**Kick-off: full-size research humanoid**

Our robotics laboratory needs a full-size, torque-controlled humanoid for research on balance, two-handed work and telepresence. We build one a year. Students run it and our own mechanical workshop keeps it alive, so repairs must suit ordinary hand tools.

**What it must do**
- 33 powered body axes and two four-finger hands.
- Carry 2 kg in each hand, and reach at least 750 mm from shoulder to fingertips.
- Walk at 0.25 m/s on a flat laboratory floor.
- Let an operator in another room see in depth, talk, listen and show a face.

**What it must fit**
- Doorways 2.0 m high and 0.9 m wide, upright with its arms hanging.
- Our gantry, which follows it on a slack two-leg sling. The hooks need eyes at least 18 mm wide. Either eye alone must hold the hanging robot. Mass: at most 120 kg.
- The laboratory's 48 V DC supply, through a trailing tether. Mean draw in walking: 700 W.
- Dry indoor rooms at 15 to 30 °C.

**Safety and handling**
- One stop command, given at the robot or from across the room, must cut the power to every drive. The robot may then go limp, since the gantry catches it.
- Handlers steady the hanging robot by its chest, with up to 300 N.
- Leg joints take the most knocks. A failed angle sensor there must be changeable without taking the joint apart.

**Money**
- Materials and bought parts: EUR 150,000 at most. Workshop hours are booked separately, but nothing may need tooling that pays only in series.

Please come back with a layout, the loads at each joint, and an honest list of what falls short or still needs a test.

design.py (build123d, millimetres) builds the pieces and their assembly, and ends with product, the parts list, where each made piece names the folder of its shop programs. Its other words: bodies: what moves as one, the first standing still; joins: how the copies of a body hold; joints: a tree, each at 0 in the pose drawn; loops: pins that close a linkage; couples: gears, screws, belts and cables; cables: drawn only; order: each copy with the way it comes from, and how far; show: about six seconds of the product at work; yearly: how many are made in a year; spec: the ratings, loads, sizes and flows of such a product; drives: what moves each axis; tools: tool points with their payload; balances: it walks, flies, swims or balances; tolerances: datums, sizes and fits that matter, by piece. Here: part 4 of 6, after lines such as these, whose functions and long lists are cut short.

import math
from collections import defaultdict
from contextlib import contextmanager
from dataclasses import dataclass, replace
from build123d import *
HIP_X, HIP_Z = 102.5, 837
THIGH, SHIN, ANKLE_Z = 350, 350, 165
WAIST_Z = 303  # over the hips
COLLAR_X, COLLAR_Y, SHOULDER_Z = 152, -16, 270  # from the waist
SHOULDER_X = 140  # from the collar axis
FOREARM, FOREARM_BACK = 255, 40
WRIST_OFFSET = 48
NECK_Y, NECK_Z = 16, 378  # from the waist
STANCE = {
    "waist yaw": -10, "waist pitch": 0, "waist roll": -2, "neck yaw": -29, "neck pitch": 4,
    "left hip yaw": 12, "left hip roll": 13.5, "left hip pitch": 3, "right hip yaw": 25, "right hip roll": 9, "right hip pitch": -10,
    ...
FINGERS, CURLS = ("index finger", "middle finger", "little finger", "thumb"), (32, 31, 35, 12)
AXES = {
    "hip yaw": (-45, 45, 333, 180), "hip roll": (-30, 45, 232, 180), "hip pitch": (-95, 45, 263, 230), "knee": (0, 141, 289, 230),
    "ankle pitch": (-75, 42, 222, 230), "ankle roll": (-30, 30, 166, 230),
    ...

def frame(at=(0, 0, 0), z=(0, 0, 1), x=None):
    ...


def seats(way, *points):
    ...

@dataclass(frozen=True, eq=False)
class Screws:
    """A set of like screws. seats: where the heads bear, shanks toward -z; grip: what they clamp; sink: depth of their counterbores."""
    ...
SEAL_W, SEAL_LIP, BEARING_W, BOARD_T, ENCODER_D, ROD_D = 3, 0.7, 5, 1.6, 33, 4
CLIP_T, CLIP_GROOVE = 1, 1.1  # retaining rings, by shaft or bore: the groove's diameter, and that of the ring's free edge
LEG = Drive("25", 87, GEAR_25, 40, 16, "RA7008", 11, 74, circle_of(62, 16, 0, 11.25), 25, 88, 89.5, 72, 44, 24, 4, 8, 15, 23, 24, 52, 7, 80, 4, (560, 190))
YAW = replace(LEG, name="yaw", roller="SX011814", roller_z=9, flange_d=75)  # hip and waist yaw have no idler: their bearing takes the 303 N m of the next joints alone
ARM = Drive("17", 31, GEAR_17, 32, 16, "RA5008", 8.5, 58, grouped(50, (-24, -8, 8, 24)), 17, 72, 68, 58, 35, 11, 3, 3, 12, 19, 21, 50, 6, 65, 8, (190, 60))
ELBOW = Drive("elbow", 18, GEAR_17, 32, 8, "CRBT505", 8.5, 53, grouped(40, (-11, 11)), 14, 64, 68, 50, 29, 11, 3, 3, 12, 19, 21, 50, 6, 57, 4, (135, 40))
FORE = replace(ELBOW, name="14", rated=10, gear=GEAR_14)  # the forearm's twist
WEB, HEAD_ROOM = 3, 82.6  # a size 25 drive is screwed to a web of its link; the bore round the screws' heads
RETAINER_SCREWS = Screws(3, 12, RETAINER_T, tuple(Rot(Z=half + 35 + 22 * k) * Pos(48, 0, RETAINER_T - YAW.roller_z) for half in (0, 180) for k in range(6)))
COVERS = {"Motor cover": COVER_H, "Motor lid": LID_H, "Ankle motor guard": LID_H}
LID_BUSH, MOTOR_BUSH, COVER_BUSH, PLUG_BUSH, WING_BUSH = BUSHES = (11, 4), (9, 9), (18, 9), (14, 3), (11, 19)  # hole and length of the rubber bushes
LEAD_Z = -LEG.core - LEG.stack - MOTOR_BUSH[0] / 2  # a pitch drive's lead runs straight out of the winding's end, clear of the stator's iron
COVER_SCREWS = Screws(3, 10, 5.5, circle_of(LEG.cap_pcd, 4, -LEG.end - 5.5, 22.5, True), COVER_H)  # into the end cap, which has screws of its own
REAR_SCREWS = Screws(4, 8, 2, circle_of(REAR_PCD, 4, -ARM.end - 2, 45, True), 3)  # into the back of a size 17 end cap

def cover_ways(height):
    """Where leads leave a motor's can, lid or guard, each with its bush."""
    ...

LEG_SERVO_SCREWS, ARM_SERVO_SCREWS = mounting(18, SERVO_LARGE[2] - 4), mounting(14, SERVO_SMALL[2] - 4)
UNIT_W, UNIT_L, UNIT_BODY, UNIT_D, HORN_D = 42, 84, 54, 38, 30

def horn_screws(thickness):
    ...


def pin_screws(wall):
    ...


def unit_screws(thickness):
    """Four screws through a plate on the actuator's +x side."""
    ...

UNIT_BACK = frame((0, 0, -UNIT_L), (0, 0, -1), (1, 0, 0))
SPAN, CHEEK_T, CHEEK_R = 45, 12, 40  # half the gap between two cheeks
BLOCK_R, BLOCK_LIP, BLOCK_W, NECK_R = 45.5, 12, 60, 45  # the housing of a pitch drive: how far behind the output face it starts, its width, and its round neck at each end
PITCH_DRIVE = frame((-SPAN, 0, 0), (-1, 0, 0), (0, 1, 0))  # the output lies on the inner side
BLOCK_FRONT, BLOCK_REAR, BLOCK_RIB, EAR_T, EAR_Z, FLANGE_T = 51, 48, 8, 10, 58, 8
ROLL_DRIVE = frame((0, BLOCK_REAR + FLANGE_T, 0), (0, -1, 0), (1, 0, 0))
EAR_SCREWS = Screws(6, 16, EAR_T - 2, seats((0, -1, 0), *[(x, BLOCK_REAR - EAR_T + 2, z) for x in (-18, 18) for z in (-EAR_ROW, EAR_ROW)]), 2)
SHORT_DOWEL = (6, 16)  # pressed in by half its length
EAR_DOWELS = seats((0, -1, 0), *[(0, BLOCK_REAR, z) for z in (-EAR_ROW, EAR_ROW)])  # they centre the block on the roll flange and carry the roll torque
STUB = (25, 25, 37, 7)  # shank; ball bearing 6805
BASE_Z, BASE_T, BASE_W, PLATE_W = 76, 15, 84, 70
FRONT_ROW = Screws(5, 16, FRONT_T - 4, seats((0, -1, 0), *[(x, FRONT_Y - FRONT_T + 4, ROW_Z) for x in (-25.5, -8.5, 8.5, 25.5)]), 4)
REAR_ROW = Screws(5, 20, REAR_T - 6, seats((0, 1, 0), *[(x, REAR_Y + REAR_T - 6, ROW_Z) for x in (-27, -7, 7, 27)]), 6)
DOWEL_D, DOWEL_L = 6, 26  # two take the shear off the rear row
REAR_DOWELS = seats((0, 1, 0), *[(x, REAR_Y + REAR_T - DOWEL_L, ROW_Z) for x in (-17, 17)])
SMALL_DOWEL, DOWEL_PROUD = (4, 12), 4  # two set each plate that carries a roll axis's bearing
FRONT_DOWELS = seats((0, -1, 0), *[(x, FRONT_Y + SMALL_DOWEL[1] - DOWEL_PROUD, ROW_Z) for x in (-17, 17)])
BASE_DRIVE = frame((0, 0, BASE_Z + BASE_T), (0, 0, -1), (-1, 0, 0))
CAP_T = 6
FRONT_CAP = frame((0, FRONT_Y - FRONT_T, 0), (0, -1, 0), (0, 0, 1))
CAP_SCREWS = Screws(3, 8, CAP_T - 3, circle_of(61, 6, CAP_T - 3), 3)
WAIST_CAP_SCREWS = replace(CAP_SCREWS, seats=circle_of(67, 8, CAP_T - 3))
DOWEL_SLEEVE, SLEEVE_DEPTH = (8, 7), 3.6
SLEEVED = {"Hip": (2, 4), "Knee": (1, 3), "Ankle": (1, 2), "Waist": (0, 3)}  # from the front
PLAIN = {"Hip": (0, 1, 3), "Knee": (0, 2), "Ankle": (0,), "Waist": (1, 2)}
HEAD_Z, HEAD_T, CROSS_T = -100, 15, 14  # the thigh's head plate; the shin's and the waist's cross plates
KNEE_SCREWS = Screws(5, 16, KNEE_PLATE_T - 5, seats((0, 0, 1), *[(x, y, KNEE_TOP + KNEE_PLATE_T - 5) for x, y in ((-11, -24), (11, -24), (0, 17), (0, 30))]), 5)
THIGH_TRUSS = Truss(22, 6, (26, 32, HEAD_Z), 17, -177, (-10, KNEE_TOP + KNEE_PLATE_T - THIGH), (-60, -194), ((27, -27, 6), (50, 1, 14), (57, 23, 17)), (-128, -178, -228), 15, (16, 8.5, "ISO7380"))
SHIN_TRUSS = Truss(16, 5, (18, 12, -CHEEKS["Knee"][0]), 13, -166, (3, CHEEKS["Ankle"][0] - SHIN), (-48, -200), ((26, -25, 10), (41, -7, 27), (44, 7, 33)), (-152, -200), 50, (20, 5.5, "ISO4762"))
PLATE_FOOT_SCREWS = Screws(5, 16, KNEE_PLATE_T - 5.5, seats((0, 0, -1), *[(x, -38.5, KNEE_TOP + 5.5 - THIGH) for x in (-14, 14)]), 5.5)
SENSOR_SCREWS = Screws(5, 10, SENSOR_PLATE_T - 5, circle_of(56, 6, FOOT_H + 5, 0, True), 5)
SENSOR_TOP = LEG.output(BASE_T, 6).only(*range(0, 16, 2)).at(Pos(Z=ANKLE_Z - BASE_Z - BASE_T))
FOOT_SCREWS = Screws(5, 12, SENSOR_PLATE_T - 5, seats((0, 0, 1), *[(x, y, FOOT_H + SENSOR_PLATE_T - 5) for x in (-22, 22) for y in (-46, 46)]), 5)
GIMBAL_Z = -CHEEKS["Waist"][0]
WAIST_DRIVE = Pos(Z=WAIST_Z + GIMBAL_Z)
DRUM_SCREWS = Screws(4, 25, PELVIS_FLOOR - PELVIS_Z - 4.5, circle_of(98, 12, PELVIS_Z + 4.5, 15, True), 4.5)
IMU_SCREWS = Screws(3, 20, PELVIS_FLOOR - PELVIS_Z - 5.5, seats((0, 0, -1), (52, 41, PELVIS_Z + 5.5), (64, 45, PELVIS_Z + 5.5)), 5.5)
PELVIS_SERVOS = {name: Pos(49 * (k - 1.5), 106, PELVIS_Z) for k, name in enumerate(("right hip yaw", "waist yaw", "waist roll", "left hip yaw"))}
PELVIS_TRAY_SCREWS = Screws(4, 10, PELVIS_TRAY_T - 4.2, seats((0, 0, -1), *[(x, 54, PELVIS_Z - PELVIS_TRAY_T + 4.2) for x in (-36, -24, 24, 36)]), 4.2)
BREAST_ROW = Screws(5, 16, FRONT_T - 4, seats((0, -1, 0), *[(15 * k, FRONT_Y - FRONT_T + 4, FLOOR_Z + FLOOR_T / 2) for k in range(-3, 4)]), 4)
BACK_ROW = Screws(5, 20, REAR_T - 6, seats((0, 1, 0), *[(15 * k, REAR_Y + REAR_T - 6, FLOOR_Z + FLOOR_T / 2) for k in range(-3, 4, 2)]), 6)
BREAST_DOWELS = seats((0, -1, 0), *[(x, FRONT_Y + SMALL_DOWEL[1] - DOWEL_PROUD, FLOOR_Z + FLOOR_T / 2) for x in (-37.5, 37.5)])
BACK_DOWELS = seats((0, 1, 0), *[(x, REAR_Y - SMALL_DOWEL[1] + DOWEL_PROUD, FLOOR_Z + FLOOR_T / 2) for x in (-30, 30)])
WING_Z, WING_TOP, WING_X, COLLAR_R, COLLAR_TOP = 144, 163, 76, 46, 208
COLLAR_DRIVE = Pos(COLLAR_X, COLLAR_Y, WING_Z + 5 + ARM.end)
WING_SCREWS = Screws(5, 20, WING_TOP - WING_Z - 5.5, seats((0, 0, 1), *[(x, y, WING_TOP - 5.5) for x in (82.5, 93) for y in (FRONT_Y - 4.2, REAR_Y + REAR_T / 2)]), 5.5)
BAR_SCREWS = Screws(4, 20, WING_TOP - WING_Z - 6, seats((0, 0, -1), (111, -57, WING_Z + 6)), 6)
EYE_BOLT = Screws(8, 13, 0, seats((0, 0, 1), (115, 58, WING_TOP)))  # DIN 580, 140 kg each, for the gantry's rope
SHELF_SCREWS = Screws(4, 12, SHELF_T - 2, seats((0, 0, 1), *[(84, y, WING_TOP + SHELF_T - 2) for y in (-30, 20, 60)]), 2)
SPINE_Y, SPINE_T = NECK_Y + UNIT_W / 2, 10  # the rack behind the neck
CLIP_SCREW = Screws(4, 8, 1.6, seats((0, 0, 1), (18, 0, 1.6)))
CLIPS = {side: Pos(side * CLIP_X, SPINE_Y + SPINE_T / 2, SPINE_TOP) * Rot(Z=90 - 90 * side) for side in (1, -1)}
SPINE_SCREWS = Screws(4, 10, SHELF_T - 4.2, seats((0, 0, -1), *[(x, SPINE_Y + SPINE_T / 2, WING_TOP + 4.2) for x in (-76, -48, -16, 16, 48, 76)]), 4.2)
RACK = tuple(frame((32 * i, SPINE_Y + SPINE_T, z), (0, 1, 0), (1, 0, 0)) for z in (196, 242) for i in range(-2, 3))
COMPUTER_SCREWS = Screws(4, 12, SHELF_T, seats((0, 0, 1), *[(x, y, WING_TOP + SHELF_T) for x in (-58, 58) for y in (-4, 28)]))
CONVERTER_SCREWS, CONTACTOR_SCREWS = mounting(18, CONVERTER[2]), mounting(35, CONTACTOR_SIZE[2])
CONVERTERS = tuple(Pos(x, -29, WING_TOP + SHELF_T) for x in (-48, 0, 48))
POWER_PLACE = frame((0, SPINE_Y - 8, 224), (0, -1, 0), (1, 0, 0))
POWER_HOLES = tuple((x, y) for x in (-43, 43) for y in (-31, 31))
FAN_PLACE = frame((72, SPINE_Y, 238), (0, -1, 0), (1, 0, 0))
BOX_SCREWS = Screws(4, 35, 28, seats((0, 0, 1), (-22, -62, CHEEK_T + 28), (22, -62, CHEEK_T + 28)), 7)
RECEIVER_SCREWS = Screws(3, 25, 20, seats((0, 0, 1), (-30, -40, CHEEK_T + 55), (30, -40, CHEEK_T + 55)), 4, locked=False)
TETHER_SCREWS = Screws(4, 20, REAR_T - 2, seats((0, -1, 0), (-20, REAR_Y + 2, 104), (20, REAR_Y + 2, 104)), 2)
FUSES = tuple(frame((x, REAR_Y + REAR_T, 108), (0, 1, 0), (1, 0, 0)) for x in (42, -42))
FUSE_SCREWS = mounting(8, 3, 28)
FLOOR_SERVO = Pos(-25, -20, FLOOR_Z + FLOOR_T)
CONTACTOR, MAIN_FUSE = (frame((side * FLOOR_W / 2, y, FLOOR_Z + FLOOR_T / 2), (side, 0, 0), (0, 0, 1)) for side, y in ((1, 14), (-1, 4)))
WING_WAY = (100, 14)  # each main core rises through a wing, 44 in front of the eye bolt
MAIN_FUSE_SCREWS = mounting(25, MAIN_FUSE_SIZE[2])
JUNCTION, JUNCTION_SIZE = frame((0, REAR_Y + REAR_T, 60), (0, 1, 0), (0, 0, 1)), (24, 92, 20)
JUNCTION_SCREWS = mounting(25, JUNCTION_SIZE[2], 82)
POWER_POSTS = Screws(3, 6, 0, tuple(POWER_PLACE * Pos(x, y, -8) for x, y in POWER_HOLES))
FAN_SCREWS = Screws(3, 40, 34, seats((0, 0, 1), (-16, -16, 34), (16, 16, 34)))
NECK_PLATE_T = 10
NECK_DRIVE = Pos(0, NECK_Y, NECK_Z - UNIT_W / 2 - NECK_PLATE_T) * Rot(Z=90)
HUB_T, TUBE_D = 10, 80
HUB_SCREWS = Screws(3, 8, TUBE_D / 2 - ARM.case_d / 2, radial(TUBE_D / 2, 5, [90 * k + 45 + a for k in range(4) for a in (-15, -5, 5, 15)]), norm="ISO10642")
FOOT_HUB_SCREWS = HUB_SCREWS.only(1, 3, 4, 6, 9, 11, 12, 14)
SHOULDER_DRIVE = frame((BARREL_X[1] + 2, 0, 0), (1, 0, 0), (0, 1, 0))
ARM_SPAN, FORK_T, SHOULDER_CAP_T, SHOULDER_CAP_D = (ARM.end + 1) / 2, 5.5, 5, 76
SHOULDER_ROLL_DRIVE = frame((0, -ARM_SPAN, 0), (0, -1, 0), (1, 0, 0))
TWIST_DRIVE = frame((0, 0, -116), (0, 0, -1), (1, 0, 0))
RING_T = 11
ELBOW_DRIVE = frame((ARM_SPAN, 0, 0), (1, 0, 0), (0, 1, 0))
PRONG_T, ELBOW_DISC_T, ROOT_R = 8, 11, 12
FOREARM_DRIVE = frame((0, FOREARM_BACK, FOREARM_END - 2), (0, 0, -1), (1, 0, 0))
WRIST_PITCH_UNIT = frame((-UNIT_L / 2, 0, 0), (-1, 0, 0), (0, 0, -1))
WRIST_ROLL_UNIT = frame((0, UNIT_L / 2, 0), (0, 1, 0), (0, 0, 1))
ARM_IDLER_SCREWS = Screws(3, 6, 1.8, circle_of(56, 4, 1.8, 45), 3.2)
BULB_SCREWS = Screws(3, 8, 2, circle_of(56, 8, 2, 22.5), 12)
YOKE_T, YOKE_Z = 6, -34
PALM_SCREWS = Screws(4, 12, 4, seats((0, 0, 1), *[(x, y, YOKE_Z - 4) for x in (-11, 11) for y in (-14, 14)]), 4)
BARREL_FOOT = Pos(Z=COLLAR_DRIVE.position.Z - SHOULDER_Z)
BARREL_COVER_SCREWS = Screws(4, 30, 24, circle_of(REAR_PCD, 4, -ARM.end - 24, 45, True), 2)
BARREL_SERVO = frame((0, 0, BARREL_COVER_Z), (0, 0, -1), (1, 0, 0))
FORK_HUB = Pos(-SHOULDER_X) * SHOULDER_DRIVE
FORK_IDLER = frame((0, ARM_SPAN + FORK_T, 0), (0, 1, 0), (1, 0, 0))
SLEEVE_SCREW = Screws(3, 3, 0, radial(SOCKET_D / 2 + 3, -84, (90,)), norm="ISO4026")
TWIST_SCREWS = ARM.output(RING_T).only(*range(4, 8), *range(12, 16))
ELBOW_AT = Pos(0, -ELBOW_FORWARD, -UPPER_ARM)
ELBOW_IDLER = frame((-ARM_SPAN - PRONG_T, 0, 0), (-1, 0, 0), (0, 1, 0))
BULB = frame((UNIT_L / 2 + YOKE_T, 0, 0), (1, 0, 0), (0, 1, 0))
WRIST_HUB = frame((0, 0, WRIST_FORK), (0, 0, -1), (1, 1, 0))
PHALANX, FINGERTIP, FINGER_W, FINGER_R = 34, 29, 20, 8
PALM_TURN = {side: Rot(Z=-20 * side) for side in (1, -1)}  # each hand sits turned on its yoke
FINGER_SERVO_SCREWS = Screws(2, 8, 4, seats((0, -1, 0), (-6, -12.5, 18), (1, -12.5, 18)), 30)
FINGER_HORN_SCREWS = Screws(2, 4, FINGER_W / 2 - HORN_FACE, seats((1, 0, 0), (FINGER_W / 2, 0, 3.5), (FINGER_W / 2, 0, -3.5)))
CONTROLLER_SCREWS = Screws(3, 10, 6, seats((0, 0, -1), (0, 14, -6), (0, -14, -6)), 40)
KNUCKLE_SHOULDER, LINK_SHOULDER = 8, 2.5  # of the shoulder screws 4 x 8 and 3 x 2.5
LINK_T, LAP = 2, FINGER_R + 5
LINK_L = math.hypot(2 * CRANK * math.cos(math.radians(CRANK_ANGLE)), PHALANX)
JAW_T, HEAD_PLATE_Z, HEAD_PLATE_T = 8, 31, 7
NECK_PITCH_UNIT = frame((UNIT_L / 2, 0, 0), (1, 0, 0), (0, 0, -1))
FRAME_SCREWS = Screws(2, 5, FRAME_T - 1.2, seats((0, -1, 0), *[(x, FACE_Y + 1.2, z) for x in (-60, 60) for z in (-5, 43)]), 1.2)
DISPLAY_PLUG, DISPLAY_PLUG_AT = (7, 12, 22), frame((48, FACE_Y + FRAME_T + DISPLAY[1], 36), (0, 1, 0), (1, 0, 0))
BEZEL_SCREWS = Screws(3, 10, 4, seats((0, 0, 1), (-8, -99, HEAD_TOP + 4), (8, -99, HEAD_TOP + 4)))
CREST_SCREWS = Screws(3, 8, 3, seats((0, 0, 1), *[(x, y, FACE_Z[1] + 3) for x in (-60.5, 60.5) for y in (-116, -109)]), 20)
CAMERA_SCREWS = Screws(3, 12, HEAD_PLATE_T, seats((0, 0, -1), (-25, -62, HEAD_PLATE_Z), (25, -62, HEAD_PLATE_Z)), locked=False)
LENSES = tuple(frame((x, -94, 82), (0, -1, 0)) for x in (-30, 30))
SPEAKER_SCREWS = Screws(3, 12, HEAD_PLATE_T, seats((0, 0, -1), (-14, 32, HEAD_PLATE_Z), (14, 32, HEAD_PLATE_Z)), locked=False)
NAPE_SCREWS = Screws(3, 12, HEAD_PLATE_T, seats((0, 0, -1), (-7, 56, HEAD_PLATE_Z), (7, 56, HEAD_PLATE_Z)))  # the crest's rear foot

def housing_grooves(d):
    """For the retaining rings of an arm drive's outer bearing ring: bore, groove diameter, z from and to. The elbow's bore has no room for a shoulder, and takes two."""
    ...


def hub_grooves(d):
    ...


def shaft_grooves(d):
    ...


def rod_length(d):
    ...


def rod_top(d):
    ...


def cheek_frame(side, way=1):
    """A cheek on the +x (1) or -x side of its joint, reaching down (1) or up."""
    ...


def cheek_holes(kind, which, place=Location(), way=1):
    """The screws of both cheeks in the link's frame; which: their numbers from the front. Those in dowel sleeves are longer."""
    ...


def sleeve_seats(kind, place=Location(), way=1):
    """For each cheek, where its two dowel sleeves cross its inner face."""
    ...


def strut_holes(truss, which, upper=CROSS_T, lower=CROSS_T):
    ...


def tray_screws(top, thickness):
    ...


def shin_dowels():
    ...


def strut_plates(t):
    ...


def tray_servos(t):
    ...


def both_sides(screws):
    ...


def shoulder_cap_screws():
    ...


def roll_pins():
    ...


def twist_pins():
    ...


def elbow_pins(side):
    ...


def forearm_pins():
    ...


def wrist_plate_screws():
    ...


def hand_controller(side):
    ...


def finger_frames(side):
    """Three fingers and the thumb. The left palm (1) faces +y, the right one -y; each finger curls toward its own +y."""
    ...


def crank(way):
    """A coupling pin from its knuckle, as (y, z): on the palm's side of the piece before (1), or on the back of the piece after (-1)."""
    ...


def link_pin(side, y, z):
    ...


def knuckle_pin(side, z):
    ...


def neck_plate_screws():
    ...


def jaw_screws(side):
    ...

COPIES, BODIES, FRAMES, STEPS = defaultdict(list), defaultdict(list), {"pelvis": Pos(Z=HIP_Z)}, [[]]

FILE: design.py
JOINS, JOINTS, DRIVES, COUPLES, LOOPS, CABLES, TOOLS, SCREWS, DRIVE_PLACES, ANGLES = [], [], [], [], [], [], [], {}, {}, {}
UP, DOWN = (0, 0, 1), (0, 0, -1)
# the side of each pitch drive on which its motor's lead leaves the housing
LEAD_WAYS = {"left hip pitch": 1, "right hip pitch": -1, "left knee": 1, "right knee": 1, "left ankle pitch": -1, "right ankle pitch": 1, "waist pitch": -1}


def point(place, at=(0, 0, 0)):
    return [round(v, 4) for v in (place * Pos(*at)).position]


def direction(place, way):
    return [round(v, 6) for v in ((place * Pos(*way)).position - place.position).normalized()]


def copy(body, piece, place):
    COPIES[piece].append(place)
    BODIES[body].append(f"{piece}-{len(COPIES[piece])}")
    return BODIES[body][-1]


def step(names, place, way=UP, travel=40):
    STEPS[-1].append({"put": list(names), "from": direction(place, way), "travel": travel} if STEPS[-1] else {"put": list(names)})


def put(body, piece, place, way=UP, travel=40, **joins):
    """One copy, brought in from a way in its own frame; press= and glue= name the copy that it is joined to."""
    name = copy(body, piece, place)
    step([name], place, way, travel)
    JOINS.extend([name, other, how] for how, other in joins.items())
    return name


@contextmanager
def aside(name, place, way=UP, travel=80):
    """What is put within is built on the bench, and then goes in as one."""
    STEPS.append([])
    yield
    steps = STEPS.pop()
    STEPS[-1].append({"group": name, "steps": steps})
    step(["@" + name], place, way, travel)


def fasten(body, screws, place, travel=0):
    piece = f"{dict(ISO4762='Cap', ISO7380='Button', ISO10642='Countersunk', ISO4026='Set')[screws.norm]} screw M{screws.m:g}x{screws.length:g}" + ", thread lock" * screws.locked
    SCREWS[piece], ways = (screws.norm, screws.m, screws.length), defaultdict(list)
    for seat in screws.at(place).seats:
        ways[tuple(round(v, 3) for v in direction(seat, UP))].append((copy(body, piece, seat), seat))
    for batch in ways.values():
        step([name for name, _ in batch], batch[0][1], UP, travel or screws.length + 2)


def bush(body, size, place, host):
    put(body, "Cable bush {}x{}".format(*size), place, UP, size[1] + 2, glue=host)


def hinge(name, on, moves, offset, axis, angle=None, kind=None):
    """An axis of the robot, at its angle in the stance; gives the moving link's frame."""
    place, angle = FRAMES[on] * offset, STANCE[name] if angle is None else angle
    low, high = AXES[kind or name.removeprefix("left ").removeprefix("right ")][:2]
    JOINTS.append({"name": name, "type": "hinge", "on": on, "moves": moves, "at": point(place), "axis": direction(place, axis), "range": [round(low - angle, 1), round(high - angle, 1)]})
    FRAMES[moves], ANGLES[name] = place * Location((0, 0, 0), axis, angle), angle
    return FRAMES[moves]


def driven(name, fixed, moving, rated, kind=None):
    peak, speed = AXES[kind or name.removeprefix("left ").removeprefix("right ")][2:]
    DRIVES.append({"joint": name, "by": [fixed, moving], "rated": rated, "peak": peak, "speed": speed, "brake": False})


def bearing(number, place, way, inner, outer, travel=30):
    """Both rings; inner and outer are each (body, its seat, if it is joined to it now). The inner ring is pressed on; the outer one slips in, with retaining compound."""
    rings = [copy(body, f"Bearing {number} {ring_} ring", place) for (body, _), ring_ in ((inner, "inner"), (outer, "outer"))]
    step(rings, place, way, travel)
    JOINS.extend([name, seat, how] for name, (_, seat), how in zip(rings, (inner, outer), ("press", "glue")) if seat)
    return rings


def retain(body, kind, grooves, place, toward):
    """A retaining ring in each groove, against the side that lies toward this z."""
    for size, _, z0, z1 in grooves:
        put(body, f"{kind} ring {size}", place * Pos(Z=z0 if z0 > toward else z1 - CLIP_T), UP if z0 > toward or kind == "Bore" else DOWN, 12)


def motor_side(name, d, body, housing, place):
    """Fills a housing: stator, rotor on its two bearings, of which the rear one floats, end cap, seal, wave generator and circular spline. Gives the end cap and the wave generator."""
    rotor_body, (number, shaft_size) = f"{name} rotor", (6802, 25) if d.large else (6801, 17)
    stator = put(body, f"Motor stator {d.motor}", place, DOWN, 50, glue=housing)
    with aside(rotor_body, place, DOWN, 75):
        shaft = put(rotor_body, f"Rotor shaft {shaft_size}", place)
        rotor = put(rotor_body, f"Motor rotor {d.motor}", place, UP, 60, glue=shaft)
        front = bearing(number, place * Pos(Z=-d.front), UP, (rotor_body, shaft), (body, None), 30)
        bearing(number, place * Pos(Z=-d.rear - BEARING_W), DOWN, (rotor_body, shaft), (body, None), 15)
    JOINS.append([front[1], housing, "glue"])
    cap = put(body, f"End cap {d.motor}", place, DOWN, 25)
    fasten(body, d.cap_screws, place)
    put(rotor_body, f"Encoder ring magnet {shaft_size}", place, DOWN, 20, glue=shaft)
    put(body, f"Lip seal {shaft_size}", place, UP, 35, press=housing)
    wave = put(rotor_body, f"Wave generator {d.gear.size}", place, UP, 35, glue=shaft)
    retain(rotor_body, "Shaft", shaft_grooves(d), place, -d.gear_l)
    put(body, f"Gear circular spline {d.gear.size}", place, UP, 35)
    driven(name, stator, rotor, d.rated)
    DRIVE_PLACES[name] = body, place
    return cap, wave


def gear_side(name, d, body, seat, place, output_body, output_place, wave, web=0):
    """Screws the circular spline down, closes the gear with the hub, whose bearing goes into the copy seat, and fits the encoder rod."""
    rotor_body, shaft_size, middle = f"{name} rotor", 25 if d.large else 17, -d.roller_z - 1
    fasten(body, d.gear_screws(web), place, 30)
    retain(body, "Bore", housing_grooves(d)[1:], place, middle)
    if d.large and not web:
        put(body, "Bearing spacer", place, UP, 20)
    with aside(f"{name} hub", place, UP, 45):
        hub = put(output_body, f"Output hub {d.name}", output_place)
        for dowel in d.cup_dowels:
            put(output_body, "Cup dowel", output_place * dowel, DOWN, 25, press=hub)
        rings = bearing(d.roller, place * Pos(Z=-d.roller_end), UP if d is YAW else DOWN, (output_body, hub), (body, None), 25)
        retain(output_body, "Shaft", hub_grooves(d), output_place, middle)
        cup = put(output_body, f"Gear flexspline {d.gear.size}", output_place, DOWN, 20)
        fasten(output_body, d.cup_screws, output_place, 40)
    JOINS.append([rings[1], seat, "glue"])
    retain(body, "Bore", housing_grooves(d)[:1], place, middle)
    if d is LEG:
        put(body, "Ring nut", place, UP, 15)
    if d is YAW:
        put(output_body, "Yaw spacer", output_place, UP, 15)
        retainer = put(body, "Yaw retainer", place, UP, 15)
        fasten(body, RETAINER_SCREWS, place)
        put(body, "Yaw seal", place, UP, 15, press=retainer)
    with aside(f"{name} encoder rod", place, DOWN, 90):
        rod_ = put(output_body, f"Encoder rod {shaft_size}", output_place * Pos(Z=-rod_top(d) - rod_length(d)))
        sleeve = put(output_body, "Magnet sleeve", output_place * Pos(Z=1.5 - d.ledge), DOWN, 10, glue=rod_)
        put(output_body, "Encoder magnet", output_place * Pos(Z=1.5 - d.ledge), DOWN, 5, glue=sleeve)
    JOINS.append([rod_, hub, "press"])
    joint = next(j for j in JOINTS if j["name"] == name)
    JOINTS.append({"name": rotor_body, "type": "hinge", "on": body, "moves": rotor_body, "at": point(place, (0, 0, -d.core)), "axis": joint["axis"]})
    COUPLES.append({"follows": rotor_body, "drive": name, "ratio": -d.gear.ratio if joint["on"] == body else d.gear.ratio, "between": [wave, cup], "unit": True})


def encoder_board(d, body, place):
    if not d.large:
        put(body, "Encoder mount", place, DOWN, 25)
    put(body, f"Encoder board {25 if d.large else 17}", place, DOWN, 25)
    fasten(body, d.encoder_screws, place)


def covered_drive(name, d, body, link, place, output_body, output_place, cover="Motor lid"):
    """A size 25 drive on a link's web, under a lid, a can or a guard."""
    with aside(f"{name} motor", place, DOWN, 90):
        wave = motor_side(name, d, body, put(body, "Motor housing 25", place), place)[1]
    gear_side(name, d, body, link, place, output_body, output_place, wave, WEB)
    encoder_board(d, body, place)
    host = put(body, cover, place, DOWN, 60)
    for size, way in cover_ways(COVERS[cover]):
        bush(body, size, place * way, host)
    fasten(body, COVER_SCREWS, place)


def cartridge(name, d, body, place, output_body, output_place, idler=False):
    """An arm drive, built on the bench and slid into its link. One with an idler gets its encoder board later, through the fork."""
    with aside(f"{name} drive", place, UP, 80):
        housing = put(body, f"Motor housing {d.name}", place)
        cap, wave = motor_side(name, d, body, housing, place)
        gear_side(name, d, body, housing, place, output_body, output_place, wave)
        if idler:
            bearing(6708, place * Pos(Z=-d.end), DOWN, (output_body, None), (body, cap), 10)
        else:
            encoder_board(d, body, place)


def lock(d, body, place, link):
    """The two dowels that take an arm drive's torque."""
    for seat in d.dowels:
        put(body, "Pull dowel", place * seat, UP, 20, press=link)


def centred(body, piece, link, drive):
    """A link with the plug that centres it on a gear's output."""
    with aside(f"{body} and plug", link, DOWN, 15):
        host = put(body, piece, link)
        put(body, "Centre plug", drive, UP, 20, press=host)


def screw_on(body, piece, place, screws):
    put(body, piece, place, UP, 30)
    fasten(body, screws, place)


def pitch_drive(name, body, housing, place, output_body, output_place):
    """The drive in a cross block or knee housing."""
    drive = place * PITCH_DRIVE
    cap, wave = motor_side(name, LEG, body, housing, drive)
    bush(body, MOTOR_BUSH, drive * frame((0, LEAD_WAYS[name] * NECK_R, LEAD_Z), (0, LEAD_WAYS[name], 0)), housing)
    gear_side(name, LEG, body, housing, drive, output_body, output_place * PITCH_DRIVE, wave)
    encoder_board(LEG, body, drive)
    bearing(6808, drive * Pos(Z=-LEG.end - 1 - LEG.idler_w), DOWN, (body, cap), (output_body, None), 10)


def short_dowels(body, place, dowels, host):
    for seat in dowels:
        put(body, "Short dowel", place * seat * Pos(Z=-SHORT_DOWEL[1] / 2), UP, SHORT_DOWEL[1], press=host)


def crossed_joint(pitch, roll, block_body, block, cheek_body, cheeks, yoke_body, yoke, plate, flip, cover="Motor lid"):
    """Rear plate with the roll drive, and on it the cross block with the pitch drive. Stub and idler bearing are pressed in while the block is empty. Gives that bearing's outer ring."""
    covered_drive(roll, LEG, yoke_body, put(yoke_body, plate, yoke), yoke * ROLL_DRIVE, block_body, block * ROLL_DRIVE, cover)
    with aside(f"{roll} flange", block, (0, -1, 0), 15):
        short_dowels(block_body, block, EAR_DOWELS, put(block_body, "Roll flange", block))
    fasten(block_body, LEG.output(FLANGE_T, 4.2), block * ROLL_DRIVE)
    with aside(f"{pitch} block", block, (0, -1, 0), 30):
        housing = put(block_body, "Cross block", block * flip)
        stub = put(block_body, "Idler stub", block * frame((0, -BLOCK_FRONT, 0), (0, -1, 0)), UP, 15, press=housing)
        idler = bearing(6805, yoke * FRONT_CAP * Pos(Z=-STUB[3]), UP, (block_body, stub), (yoke_body, None), 15)
        pitch_drive(pitch, block_body, housing, block * flip, cheek_body, cheeks * flip)
    fasten(block_body, EAR_SCREWS, block)
    return idler[1]


def pin_rear_plate(body, place, base):
    for seat in REAR_DOWELS:
        put(body, "Dowel", place * seat, UP, DOWEL_L + 2, press=base)
    fasten(body, REAR_ROW, place)


def small_dowels(body, place, dowels, host):
    for seat in dowels:
        put(body, "Small dowel", place * seat, UP, SMALL_DOWEL[1] + 2, press=host)


def dowel_sleeves(kind, body, place, plate, way=1):
    for seat in sum(sleeve_seats(kind, place, way), []):
        put(body, "Dowel sleeve", seat * Pos(Z=-DOWEL_SLEEVE[1] / 2), UP, DOWEL_SLEEVE[1], press=plate)


def front_support(body, plate, place, row, idler, cap, cap_screws):
    JOINS.append([idler, put(body, plate, place, (0, -1, 0), 30), "glue"])
    fasten(body, row, place)
    put(body, cap, place * FRONT_CAP, UP, 15)
    fasten(body, cap_screws, place * FRONT_CAP)


def output_cheek(kind, body, place, side, way):
    """The cheek on the gear's output, which lies toward the robot's middle."""
    put(body, f"{kind} output cheek", place * cheek_frame(-side, way), UP, 20)
    fasten(body, LEG.output(CHEEK_T, 4.2), place * cheek_frame(-side, way))


def screw_cheek(kind, body, place, side, way=1):
    """The cheek at +x (1) or -x to its link."""
    for which in (SLEEVED[kind], PLAIN[kind]):
        fasten(body, cheek_holes(kind, which, way=way)[side < 0], place)


def idler_cap(body, piece, place, thickness, screws):
    cap = put(body, piece, place, UP, 30)
    fasten(body, screws, place)
    bush(body, PLUG_BUSH, place * Pos(Z=thickness), cap)


def idler_cheek(kind, body, place, side, way):
    cheek = place * cheek_frame(side, way)
    put(body, f"{kind} idler cheek", cheek, UP, 20)
    screw_cheek(kind, body, place, side, way)
    idler_cap(body, "Cheek cap", cheek * Pos(Z=CHEEK_T), CAP_T, CAP_SCREWS)


def truss(limb, body, place, t, foot):
    """Front plate, ribs, struts and the lower end plate."""
    plate = put(body, f"{limb} plate", place)
    if limb == "Shin":
        short_dowels(body, place, shin_dowels(), plate)
    for hand in ("left", "right"):
        put(body, f"{limb} rib {hand}", place * Pos(Z=t.seat[1]), (0, 1, 0), 40)
    fasten(body, t.face_screws, place)
    for side, strut in zip((1, -1), t.frames()):
        put(body, f"{limb} strut", place * strut, (0, 0, -side), 12)
        fasten(body, t.tie_screw(side), place * strut)
    end = put(body, foot, place, (0, 1, 0) if limb == "Shin" else DOWN, 60)
    for screws in strut_holes(t, 1, *strut_plates(t)):
        fasten(body, screws, place)
    if limb == "Thigh":
        fasten(body, PLATE_FOOT_SCREWS, place)
    else:
        dowel_sleeves("Ankle", body, place * Pos(Z=-SHIN), end, -1)


def truss_head(limb, body, place, t):
    """The tray with its servo drives, and the upper end plate."""
    with aside(f"{body} drives", place, UP, 200):
        put(body, f"{limb} tray", place)
        for seat in tray_servos(t):
            screw_on(body, "Leg servo drive", place * seat, LEG_SERVO_SCREWS)
    head = put(body, f"{limb} head plate", place, (0, 1, 0), 100)
    for screws in (*strut_holes(t, 0, *strut_plates(t)), tray_screws(t.top[2], strut_plates(t)[0])):
        fasten(body, screws, place)
    dowel_sleeves("Hip" if limb == "Thigh" else "Knee", body, place, head)

def leg(side):
    s = "left" if side > 0 else "right"
    roll, pitch = STANCE[f"{s} hip roll"], STANCE[f"{s} hip pitch"]
    lean = math.degrees(math.acos(((HIP_Z - ANKLE_Z) / math.cos(math.radians(roll)) - THIGH * math.cos(math.radians(pitch))) / SHIN))
    hanger = hinge(f"{s} hip yaw", "pelvis", f"{s} hip hanger", Pos(side * HIP_X), (0, 0, side))
    hip = hinge(f"{s} hip roll", f"{s} hip hanger", f"{s} hip block", Pos(), (0, -side, 0))
    thigh = hinge(f"{s} hip pitch", f"{s} hip block", f"{s} thigh", Pos(), (1, 0, 0))
    shin = hinge(f"{s} knee", f"{s} thigh", f"{s} shin", Pos(Z=-THIGH), (1, 0, 0), lean - pitch)
    ankle = hinge(f"{s} ankle pitch", f"{s} shin", f"{s} ankle block", Pos(Z=-SHIN), (1, 0, 0), -lean)
    foot = hinge(f"{s} ankle roll", f"{s} ankle block", f"{s} foot", Pos(), (0, -side, 0), -roll)
    over, about = Rot(Y=90 - 90 * side), Rot(Z=90 - 90 * side)
    knee, shin_end, yoke, sole = thigh * Pos(Z=-THIGH), shin * Pos(Z=-SHIN), foot * Rot(Y=180), foot * Pos(Z=-ANKLE_Z)

    covered_drive(f"{s} hip yaw", YAW, "pelvis", "Pelvis-1", FRAMES["pelvis"] * Pos(side * HIP_X) * BASE_DRIVE * Rot(Z=180), f"{s} hip hanger", hanger * BASE_DRIVE, "Motor cover")
    hip_base = put(f"{s} hip hanger", "Yoke base", hanger, DOWN, 20)
    fasten(f"{s} hip hanger", LEG.output(BASE_T, 6), hanger * BASE_DRIVE)
    with aside(f"{s} leg", hanger, DOWN, 40):
        hip_idler = crossed_joint(f"{s} hip pitch", f"{s} hip roll", f"{s} hip block", hip, f"{s} thigh", thigh, f"{s} hip hanger", hanger, "Yoke rear plate", over)
        output_cheek("Hip", f"{s} thigh", thigh, side, 1)
        with aside(f"{s} thigh", thigh, (side, 0, 0), 20):
            truss("Thigh", f"{s} thigh", thigh, THIGH_TRUSS, "Knee plate")
            with aside(f"{s} knee", knee, DOWN, 20):
                pitch_drive(f"{s} knee", f"{s} thigh", put(f"{s} thigh", "Knee housing", knee * about), knee * about, f"{s} shin", shin * about)
            fasten(f"{s} thigh", KNEE_SCREWS, knee)
            truss_head("Thigh", f"{s} thigh", thigh, THIGH_TRUSS)
        screw_cheek("Hip", f"{s} thigh", thigh, -side)
        idler_cheek("Hip", f"{s} thigh", thigh, side, 1)
        output_cheek("Knee", f"{s} shin", shin, side, 1)
        with aside(f"{s} shin", shin, (side, 0, 0), 20):
            truss("Shin", f"{s} shin", shin, SHIN_TRUSS, "Shin foot plate")
            truss_head("Shin", f"{s} shin", shin, SHIN_TRUSS)
        screw_cheek("Knee", f"{s} shin", shin, -side)
        idler_cheek("Knee", f"{s} shin", shin, side, 1)
        with aside(f"{s} foot", shin, DOWN, 80):
            ankle_idler = crossed_joint(f"{s} ankle pitch", f"{s} ankle roll", f"{s} ankle block", ankle, f"{s} shin", shin_end, f"{s} foot", yoke, "Yoke rear plate", over, "Ankle motor guard")
            with aside(f"{s} sole", sole, DOWN, 30):
                put(f"{s} foot", "Force sensor", sole)
                put(f"{s} foot", "Sensor plate", sole, DOWN, 10)
                fasten(f"{s} foot", SENSOR_SCREWS, sole)
                plate = put(f"{s} foot", "Foot", sole, DOWN, 10)
                fasten(f"{s} foot", FOOT_SCREWS, sole)
                put(f"{s} foot", "Sole", sole, DOWN, 10, glue=plate)
                foot_base = put(f"{s} foot", "Yoke base", yoke, DOWN, 10)
                fasten(f"{s} foot", SENSOR_TOP, sole)
            pin_rear_plate(f"{s} foot", yoke, foot_base)
            small_dowels(f"{s} foot", yoke, FRONT_DOWELS, foot_base)
            front_support(f"{s} foot", "Yoke front plate", yoke, FRONT_ROW, ankle_idler, "Roll cap", CAP_SCREWS)
        output_cheek("Ankle", f"{s} shin", shin_end, side, -1)
        screw_cheek("Ankle", f"{s} shin", shin_end, -side, -1)
        idler_cheek("Ankle", f"{s} shin", shin_end, side, -1)
    pin_rear_plate(f"{s} hip hanger", hanger, hip_base)
    small_dowels(f"{s} hip hanger", hanger, FRONT_DOWELS, hip_base)
    front_support(f"{s} hip hanger", "Yoke front plate", hanger, FRONT_ROW, hip_idler, "Roll cap", CAP_SCREWS)


def pelvis():
    place = FRAMES["pelvis"]
    gimbal = hinge("waist yaw", "pelvis", "waist gimbal", Pos(Z=WAIST_Z), UP)
    put("pelvis", "Pelvis", place)
    put("pelvis", "Inertial unit", place, UP, 60)
    fasten("pelvis", IMU_SCREWS, place)
    with aside("waist drum", place, UP, 60):
        drum = put("pelvis", "Waist drum", place * WAIST_DRIVE)
        covered_drive("waist yaw", YAW, "pelvis", drum, place * WAIST_DRIVE, "waist gimbal", gimbal * Pos(Z=GIMBAL_Z))
    fasten("pelvis", DRUM_SCREWS, place)
    put("pelvis", "Pelvis tray", place, DOWN, 10)
    fasten("pelvis", PELVIS_TRAY_SCREWS, place)
    for seat in PELVIS_SERVOS.values():
        screw_on("pelvis", "Leg servo drive", place * seat, LEG_SERVO_SCREWS)


def trunk():
    gimbal = FRAMES["waist gimbal"]
    block = hinge("waist pitch", "waist gimbal", "waist block", Pos(), (1, 0, 0))
    chest = hinge("waist roll", "waist block", "chest", Pos(), (0, 1, 0))
    base = put("waist gimbal", "Gimbal base", gimbal, UP, 15)
    fasten("waist gimbal", LEG.output(CROSS_T, 5), gimbal * Pos(Z=GIMBAL_Z))
    dowel_sleeves("Waist", "waist gimbal", gimbal, base)
    with aside("waist", gimbal, (-1, 0, 0), 150):
        idler = crossed_joint("waist pitch", "waist roll", "waist block", block, "waist gimbal", gimbal, "chest", chest, "Back plate", Rot())
        output_cheek("Waist", "waist gimbal", gimbal, 1, 1)
        with aside("chest floor", chest, (0, -1, 0), 140):
            floor = put("chest", "Chest floor", chest)
            small_dowels("chest", chest, BREAST_DOWELS + BACK_DOWELS, floor)
            screw_on("chest", "Leg servo drive", chest * FLOOR_SERVO, LEG_SERVO_SCREWS)
        fasten("chest", BACK_ROW, chest)
        put("chest", "Tether plug", chest, (0, 1, 0), 10)
        fasten("chest", TETHER_SCREWS, chest)
        for seat in FUSES:
            screw_on("chest", "Fuse holder", chest * seat, FUSE_SCREWS)
        screw_on("chest", "Junction", chest * JUNCTION, JUNCTION_SCREWS)
        front_support("chest", "Breastplate", chest, BREAST_ROW, idler, "Waist cap", WAIST_CAP_SCREWS)
    screw_cheek("Waist", "waist gimbal", gimbal, -1)
    idler_cheek("Waist", "waist gimbal", gimbal, 1, 1)
    for side in (1, -1):
        box = gimbal * cheek_frame(side)
        step([copy("waist gimbal", "Waist converter", box), copy("waist gimbal", "Converter plug", box * frame((-30 * side, -20, CHEEK_T + 14), (0, 1, 0), (1, 0, 0)))], box, UP, 20)
        fasten("waist gimbal", BOX_SCREWS, box)
    receiver = gimbal * cheek_frame(-1)
    step([copy("waist gimbal", "Stop receiver", receiver), copy("waist gimbal", "Emergency stop button", receiver * frame((26, -20, CHEEK_T + 47), (0, 1, 0)))], receiver, UP, 20)
    fasten("waist gimbal", RECEIVER_SCREWS, receiver)
    for side, s in ((1, "left"), (-1, "right")):
        collar = hinge(f"{s} collar", "chest", f"{s} shoulder barrel", Pos(side * COLLAR_X, COLLAR_Y, SHOULDER_Z), (0, 0, side))
        drive = chest * Pos((side - 1) * COLLAR_X) * COLLAR_DRIVE
        wing = put("chest", f"Collar housing {s}", chest, UP, 30)
        bush("chest", WING_BUSH, chest * Pos(side * WING_WAY[0], WING_WAY[1], WING_TOP), wing)
        fasten("chest", both_sides(WING_SCREWS).only(*range(2 - 2 * side, 6 - 2 * side)), chest)
        put("chest", "Eye bolt", chest * both_sides(EYE_BOLT).seats[side < 0], UP, 15)
        cartridge(f"{s} collar", ARM, "chest", drive, f"{s} shoulder barrel", collar * BARREL_FOOT)
        fasten("chest", REAR_SCREWS, drive, 70)
    with aside("electronics", chest, UP, 120):
        put("chest", "Shelf", chest)
        put("chest", "Spine plate", chest, UP, 10)
        fasten("chest", SPINE_SCREWS, chest)
        for seat in RACK:
            screw_on("chest", "Arm servo drive", chest * seat, ARM_SERVO_SCREWS)
        for seat in CLIPS.values():
            screw_on("chest", "Cable clamp", chest * seat, CLIP_SCREW)
        for seat in CONVERTERS:
            screw_on("chest", "Logic converter", chest * seat, CONVERTER_SCREWS)
        put("chest", "Computer", chest, DOWN, 10)
        fasten("chest", COMPUTER_SCREWS, chest)
        for seat in POWER_POSTS.at(chest).seats:
            put("chest", "Standoff", seat, UP, 10)
        put("chest", "Power board", chest * POWER_PLACE, UP, 10)
        fasten("chest", Screws(3, 6, BOARD_T, seats(UP, *[(x, y, BOARD_T) for x, y in POWER_HOLES])), chest * POWER_PLACE)
    fasten("chest", both_sides(SHELF_SCREWS), chest)
    for piece, seat in (("Fan", FAN_PLACE), ("Brake resistor", Pos(-2 * FAN_PLACE.position.X) * FAN_PLACE)):
        put("chest", piece, chest * seat, UP, 10)
        fasten("chest", FAN_SCREWS, chest * seat)
    screw_on("chest", "Contactor", chest * CONTACTOR, CONTACTOR_SCREWS)
    screw_on("chest", "Main fuse holder", chest * MAIN_FUSE, MAIN_FUSE_SCREWS)
    put("chest", "Chest bar", chest, (0, -1, 0), 30)
    fasten("chest", both_sides(BAR_SCREWS), chest, 70)


def actuator(name, body, place, output_body, output_place, way=(-1, 0, 0)):
    parts = [copy(body, "Actuator case", place), copy(body, "Actuator gearhead", place), copy(output_body, "Actuator output", output_place)]
    step(parts, place, way, 20)
    driven(name, parts[0], parts[2], 5.1)
    DRIVE_PLACES[name] = body, place
    return parts[0]


def actuator_idler(body, case, place, output_body):
    bearing(6801, place * Pos(Z=0.5 - UNIT_L), DOWN, (output_body, None), (body, case), 10)


def idler_pin(body, piece, unit, wall):
    screw_on(body, piece, unit * UNIT_BACK, pin_screws(wall))


def neck_and_head():
    chest = FRAMES["chest"]
    neck = hinge("neck yaw", "chest", "neck", Pos(0, NECK_Y, NECK_Z), UP)
    head = hinge("neck pitch", "neck", "head", Pos(), (1, 0, 0))
    with aside("head", chest, UP, 60):
        put("neck", "Neck plate", neck)
        actuator("neck yaw", "chest", chest * NECK_DRIVE, "neck", neck * Pos(Z=-UNIT_W / 2 - NECK_PLATE_T) * Rot(Z=90), DOWN)
        fasten("neck", neck_plate_screws()[0], neck)
        case = actuator("neck pitch", "neck", neck * NECK_PITCH_UNIT, "head", head * NECK_PITCH_UNIT)
        fasten("neck", neck_plate_screws()[1], neck)
        actuator_idler("neck", case, neck * NECK_PITCH_UNIT, "head")
        put("head", "Jaw left", head, (1, 0, 0), 10)
        fasten("head", horn_screws(JAW_T), head * NECK_PITCH_UNIT)
        with aside("face", head, UP, 60):
            put("head", "Head plate", head)
            step([copy("head", "Stereo camera", head), *[copy("head", "Camera lens", head * lens) for lens in LENSES]], head, UP, 20)
            fasten("head", CAMERA_SCREWS, head)
            put("head", "Loudspeaker", head, UP, 20)
            fasten("head", SPEAKER_SCREWS, head)
            bezel = put("head", "Display bezel", head, (0, -1, 0), 50)
            fasten("head", BEZEL_SCREWS, head, 60)
            put("head", "Display pad", head, (0, -1, 0), 15, glue=bezel)
            step([copy("head", "Display", head), copy("head", "Display plug", head * DISPLAY_PLUG_AT)], head, (0, -1, 0), 35)
            for seat in FRAME_SCREWS.at(head).seats:
                put("head", "Insert M2", seat * Pos(Z=-FRAME_SCREWS.grip), UP, 10, press=bezel)
            put("head", "Display frame", head, (0, -1, 0), 10)
            fasten("head", FRAME_SCREWS, head)
            for seat in CREST_SCREWS.at(head).seats:
                put("head", "Insert M3", seat * Pos(Z=-CREST_SCREWS.grip), UP, 10, press=bezel)
            with aside("crest", head, UP, 150):
                crest = put("head", "Head crest", head)
                for seat in NAPE_SCREWS.at(head).seats:
                    put("head", "Insert M3", seat * Pos(Z=-NAPE_SCREWS.grip), UP, 10, press=crest)
            fasten("head", CREST_SCREWS, head, 20)
            fasten("head", NAPE_SCREWS, head)
        put("head", "Jaw right", head, DOWN, 80)
        for side in (1, -1):
            fasten("head", jaw_screws(side), head)
        idler_pin("head", "Neck idler pin", head * NECK_PITCH_UNIT, JAW_T)
    fasten("chest", unit_screws(SPINE_T), chest * NECK_DRIVE)


def coupled(angle):
    """The angle that a coupling link gives the next knuckle."""
    low, high = -10.0, 110.0
    for _ in range(40):
        middle = (low + high) / 2
        pin = (Rot(X=angle) * Pos(Z=-PHALANX) * Rot(X=middle) * Pos(0, *crank(-1))).position
        low, high = (middle, high) if (pin - Vector(0, *crank(1))).length < LINK_L else (low, middle)
    return low


def finger(name, hand, offset, curl):
    """A servo in the palm turns the first phalanx; two crossed links curl the other two."""
    bodies, base = [hand, f"{name} 1", f"{name} 2", f"{name} 3"], FRAMES[hand] * offset
    frames = [base, hinge(name, hand, bodies[1], offset, (1, 0, 0), curl, "finger")]
    parts = [copy(hand, "Finger servo", base), copy(bodies[1], "Finger servo horn", frames[1])]
    step(parts, base)
    driven(name, *parts, 0.5, "finger")
    put(bodies[1], "Finger phalanx 1", frames[1], (1, 0, 0), 25)
    fasten(bodies[1], FINGER_HORN_SCREWS, frames[1])
    for k, side in ((2, -1), (3, 1)):
        curl, knuckle = coupled(curl), frames[-1] * Pos(Z=-PHALANX)
        FRAMES[bodies[k]] = knuckle * Rot(X=curl)
        frames.append(FRAMES[bodies[k]])
        JOINTS.append({"name": f"{name} knuckle {k}", "type": "hinge", "on": bodies[k - 1], "moves": bodies[k], "at": point(knuckle), "axis": direction(base, (1, 0, 0))})
        tip = put(bodies[k], f"Finger phalanx {k}", frames[k], (side, 0, 0), 25)
        put(bodies[2], "Knuckle pin", knuckle * knuckle_pin(1, 0).seats[0], UP, 16)
        pins = [(frames[k - 2] * Pos(Z=-PHALANX * (k - 2)) * link_pin(side, *crank(1)).seats[0], bodies[k - 2]), (frames[k] * link_pin(side, *crank(-1)).seats[0], bodies[k])]
        (a, b), link = (seat * Pos(Z=-(LINK_T + LINK_SHOULDER) / 2) for seat, _ in pins), f"{name} link {k - 1}"
        put(link, "Finger link", frame(a.position, direction(a, UP), b.position - a.position), UP, 10)
        step([copy(body, "Link pin", seat) for seat, body in pins], a, UP, 8)
        JOINTS.append({"name": link, "type": "hinge", "on": bodies[k - 2], "moves": link, "at": point(a, (0, 0, 1)), "axis": direction(base, (1, 0, 0))})
        LOOPS.append({"between": [link, bodies[k]], "at": point(b, (0, 0, 1)), "axis": direction(base, (1, 0, 0))})
    put(bodies[3], "Fingertip sensor", frames[3], DOWN, 20, glue=tip)


def arm(side):
    s = "left" if side > 0 else "right"
    barrel_, fork_, socket_, upper_, fore_, prong_, wrist_, hand_ = (f"{s} {n}" for n in ("shoulder barrel", "shoulder fork", "shoulder", "upper arm", "forearm", "wrist fork", "wrist", "hand"))
    about, over = Rot(Z=90 - 90 * side), Rot(Y=90 - 90 * side)
    barrel = FRAMES[barrel_] * about
    fork = hinge(f"{s} shoulder pitch", barrel_, fork_, Pos(side * SHOULDER_X), (1, 0, 0)) * over
    socket = hinge(f"{s} shoulder roll", fork_, socket_, Pos(), (0, -side, 0))
    upper = hinge(f"{s} upper-arm twist", socket_, upper_, Pos(), (0, 0, -side))
    fore = hinge(f"{s} elbow", upper_, fore_, ELBOW_AT, (-1, 0, 0))
    prong = hinge(f"{s} forearm twist", fore_, prong_, Pos(0, FOREARM_BACK, -FOREARM) * Rot(Z=90), (0, 0, side))
    wrist = hinge(f"{s} wrist pitch", prong_, wrist_, Pos(), (-side, 0, 0))
    hand = hinge(f"{s} wrist roll", wrist_, hand_, Pos(Z=-WRIST_OFFSET), (0, 1, 0))
    grip = hand * PALM_TURN[side]

    put(barrel_, "Hub", barrel * BARREL_FOOT, UP, 15)
    fasten(barrel_, ARM.output(HUB_T, 3.2), barrel * BARREL_FOOT)
    with aside(f"{s} arm", barrel, UP, 30):
        put(barrel_, "Shoulder barrel", barrel)
        cartridge(f"{s} shoulder pitch", ARM, barrel_, barrel * SHOULDER_DRIVE, fork_, fork * FORK_HUB)
        with aside(f"{s} barrel cover", barrel * SHOULDER_DRIVE, DOWN, 60):
            put(barrel_, "Barrel cover", barrel * SHOULDER_DRIVE)
            screw_on(barrel_, "Arm servo drive", barrel * SHOULDER_DRIVE * BARREL_SERVO, ARM_SERVO_SCREWS)
        fasten(barrel_, BARREL_COVER_SCREWS, barrel * SHOULDER_DRIVE)
        put(fork_, "Hub", fork * FORK_HUB, UP, 15)
        fasten(fork_, ARM.output(HUB_T, 3.2), fork * FORK_HUB)
        put(fork_, "Shoulder fork", fork, (1, 0, 0), 20)
        fasten(fork_, HUB_SCREWS, fork * FORK_HUB)
        with aside(f"{s} roll housing", fork, (1, 0, 0), 90):
            housing = put(socket_, "Roll housing", socket)
            cartridge(f"{s} shoulder roll", ARM, socket_, socket * SHOULDER_ROLL_DRIVE, fork_, fork * SHOULDER_ROLL_DRIVE, True)
            lock(ARM, socket_, socket * SHOULDER_ROLL_DRIVE, housing)
            fasten(socket_, roll_pins(), socket)
            cartridge(f"{s} upper-arm twist", ARM, socket_, socket * TWIST_DRIVE, upper_, upper * TWIST_DRIVE)
            lock(ARM, socket_, socket * TWIST_DRIVE, housing)
            fasten(socket_, twist_pins(), socket)
            put(socket_, "Upper-arm sleeve", socket, DOWN, 60)
            fasten(socket_, SLEEVE_SCREW, socket)
        put(fork_, "Shoulder cap", fork * SHOULDER_ROLL_DRIVE, UP, 15)
        encoder_board(ARM, socket_, socket * SHOULDER_ROLL_DRIVE)
        idler_cap(fork_, "Shoulder idler cap", fork * FORK_IDLER, SHOULDER_CAP_T, ARM_IDLER_SCREWS)
        fasten(fork_, shoulder_cap_screws(), fork * SHOULDER_ROLL_DRIVE)
        centred(upper_, f"Upper arm {s}", upper, upper * TWIST_DRIVE)
        fasten(upper_, TWIST_SCREWS, upper * TWIST_DRIVE)
        elbow = upper * ELBOW_AT * about
        with aside(f"{s} forearm", fore, DOWN, 90):
            housing = put(fore_, "Forearm", fore)
            cartridge(f"{s} elbow", ELBOW, fore_, fore * about * ELBOW_DRIVE, upper_, elbow * ELBOW_DRIVE, True)
            lock(ELBOW, fore_, fore * about * ELBOW_DRIVE, housing)
            fasten(fore_, elbow_pins(side), fore)
            cartridge(f"{s} forearm twist", FORE, fore_, fore * FOREARM_DRIVE, prong_, prong * WRIST_HUB)
            lock(FORE, fore_, fore * FOREARM_DRIVE, housing)
            fasten(fore_, forearm_pins(), fore)
        encoder_board(ELBOW, fore_, fore * about * ELBOW_DRIVE)
        idler_cap(upper_, "Elbow idler cap", elbow * ELBOW_IDLER, SHOULDER_CAP_T, ARM_IDLER_SCREWS)  # it centres the fork, before the output is screwed on
        fasten(upper_, ELBOW.output(ELBOW_DISC_T, 3.2), elbow * ELBOW_DRIVE)
        centred(prong_, "Wrist fork", prong, prong * WRIST_HUB)
        fasten(prong_, ELBOW.output(RING_T), prong * WRIST_HUB)
        roll_unit = wrist * Pos(Z=-WRIST_OFFSET) * WRIST_ROLL_UNIT
        with aside(f"{s} wrist", wrist, DOWN, 70):
            put(wrist_, "Wrist plate", wrist)
            case = actuator(f"{s} wrist pitch", wrist_, wrist * WRIST_PITCH_UNIT, prong_, prong * WRIST_PITCH_UNIT)
            fasten(wrist_, wrist_plate_screws()[0], wrist)
            actuator_idler(wrist_, case, wrist * WRIST_PITCH_UNIT, prong_)
            case = actuator(f"{s} wrist roll", wrist_, roll_unit, hand_, hand * WRIST_ROLL_UNIT)
            fasten(wrist_, wrist_plate_screws()[1], wrist)
            actuator_idler(wrist_, case, roll_unit, hand_)
            with aside(hand_, hand, DOWN, 50):
                palm = put(hand_, f"Palm {s}", grip)
                for seat in PALM_SCREWS.at(hand).seats:
                    put(hand_, "Insert M4", seat * Pos(Z=-PALM_SCREWS.grip), UP, 12, press=palm)
                put(hand_, "Hand yoke", hand, UP, 10)
                fasten(hand_, PALM_SCREWS, hand)
                screw_on(hand_, "Hand controller", grip * hand_controller(side), CONTROLLER_SCREWS)
                for name, offset, curl in zip(FINGERS, finger_frames(side), CURLS):
                    with aside(f"{s} {name}", grip * offset, DOWN, 20):
                        finger(f"{s} {name}", hand_, PALM_TURN[side] * offset, curl)
                    fasten(hand_, FINGER_SERVO_SCREWS, grip * offset)
            idler_pin(hand_, "Wrist idler pin", hand * WRIST_ROLL_UNIT, YOKE_T)
            fasten(hand_, horn_screws(YOKE_T), hand * WRIST_ROLL_UNIT)
        idler_pin(prong_, "Wrist idler pin", prong * WRIST_PITCH_UNIT, YOKE_T)
        fasten(prong_, horn_screws(YOKE_T), prong * WRIST_PITCH_UNIT)
        put(prong_, "Wrist bulb", prong * BULB, UP, 10)
        fasten(prong_, BULB_SCREWS, prong * BULB)
    fasten(barrel_, FOOT_HUB_SCREWS, barrel * BARREL_FOOT)
    TOOLS.append({"on": palm, "at": point(grip, (0, 4 * side, -100)), "payload_kg": 2})  # in hooked fingers, or its share of a load between both palms


pelvis()
leg(1)
leg(-1)
trunk()
neck_and_head()
arm(1)
arm(-1)

# ================================================================ cables
# Rails
#   48 V, 15 A mean and 100 A peak: tether -> 80 A fuse -> contactor -> power board, in two 16 mm2 cores
#   The board's outlets: each hip (roll, pitch), each knee (knee, ankle), the waist (with the hip yaws) and the braking resistor, on 2 x 4 mm2, XT60 and 30 A;
#   each arm on 2 x 1.5 mm2, XT30 and 15 A. The controller holds an outlet to 60 A and the rail to 100 A, for a second at most.
#   24 V logic, 10 A: tether -> 7.5 A fuse -> left waist converter -> computer, logic converters, junction, stop receiver and the drives' logic
#   24 V switched, 10 A: contactor -> 7.5 A fuse -> right waist converter -> junction -> neck and wrist actuators and hands
#   12 V, 4 A: fan. 5 V, 10 A: display, camera and loudspeaker. 7.4 V, 6 A in each hand controller: finger servos
# Drives and inputs
#   Each of the 27 frameless motors has its own servo drive, a three-phase lead and a lead for its two encoders.
#   The three-phase leads are 3 x 2.5 mm2 in FEP at size 25 (16 A rated, 50 A peak), and 3 x 0.5 mm2 in the arms (4 A rated, 10 A peak).
#   Drives of hip yaw, waist yaw and waist roll lie on the pelvis tray, waist pitch on the chest floor, hip roll, hip pitch and knee in the thigh,
#   the ankle's in the shin, shoulder pitch in its barrel, and the other arm drives on the back of the spine plate.
#   Five control chains leave the junction, for each leg, each arm and the waist; they carry EtherCAT, 24 V logic and both stop channels from drive to drive.
#   The force sensors hang on the shin drives; inertial unit, camera, display and loudspeaker on the computer; finger servos and fingertip sensors on the hand controllers.
#   The actuators and hand controllers share a serial line from the computer, which passes the junction.
#   The stop button and its radio receiver switch off the servo drives' torque and open the contactor, which cuts all 41 drives; only the logic stays on.
#   No joint has a brake: the robot works on a gantry's slack rope, which is hooked to its two eye bolts.
#   The chopper holds the rail to 56 V with up to 2 kW coming back, so the metal needs no protective earth.
#   A lead that crosses joints hangs in a loop, which is still slack with all those joints at the ends of their ranges.
#   The main cores stay inside the chest and rise through its wings, clear of the eye bolts and their hooks.
#   Leads that flex pass rubber bushes, or wear a braided sleeve where a hole has no room for one; sleeves, cable ties and the leads' plugs are left out
TRUNK_D, CORE_D, MOTOR_D, CONTROL_D, SIGNAL_D, WIRE_D, FERRITE_D = 8, 7, 7, 5, 4, 1.3, 14
PORTS = dict(zip(("left arm", "right leg", "waist", "computer", "left leg", "right arm"), range(-30, 31, 12)))
STRANDS = ((0, 0), (1, 0), (-0.5, 0.87), (-0.5, -0.87), (0.5, 0.87), (-1, 0), (0.5, -0.87), (1.5, 0.87), (-1.5, -0.87), (0, 1.74), (0, -1.74))


def via(body, *points, side=1, place=None):
    """Way-points in a link's frame, or in another place on that link; side -1 mirrors them."""
    return [(body, (place or FRAMES[body]) * Pos(side * x, y, z)) for x, y, z in points]


def within(drive, *points):
    body, place = DRIVE_PLACES[drive]
    return via(body, *points, place=place)


def strand(route, number, pitch=5):
    """One cable's place in a bundle that runs along a route."""
    spots, out, across = [place.position for _, place in route], [], Vector(0.2, 1, 0.1)
    for k, (body, _) in enumerate(route):
        way = (spots[min(k + 1, len(spots) - 1)] - spots[max(k - 1, 0)]).normalized()
        across = (across - way * across.dot(way)).normalized()
        out.append((body, Pos(spots[k] + (across * STRANDS[number][0] + way.cross(across) * STRANDS[number][1]) * pitch)))
    return out


def cable(d, *legs, finish="#161616 rubber"):
    route = [stop for leg_ in legs for stop in leg_]
    spots = [place.position for _, place in route]
    chords = [b - a for a, b in zip(spots, spots[1:])]
    ways = [chords[0], *(a / a.length ** 2 + b / b.length ** 2 for a, b in zip(chords, chords[1:])), chords[-1]]
    CABLES.append({"d": d, "finish": finish, "through": [[body, point(place), direction(Location(), way.normalized())] for (body, place), way in zip(route, ways)]})


def socket(body, place, size, u=0, end=1, lead=14):
    """From a plug on a servo drive, straight out; end: the plug at +y or -y, or the one in the middle (0)."""
    v = end * (size[1] / 2 - 4.5)
    return via(body, (u, v, size[2]), (u, v, size[2] + lead), place=place)


def jumper(d, body, a, b, size, u, end):
    """A loop from one servo drive to the next; u: its plug on each."""
    out, back = socket(body, a, size, u[0], end, 2), socket(body, b, size, u[1], end, 2)
    start, stop = out[1][1].position, back[1][1].position
    cable(d, out, [(body, Pos((start + stop) / 2 + Vector(*direction(a, UP)) * max((stop - start).length / 2, 3 * d)))], back[::-1])
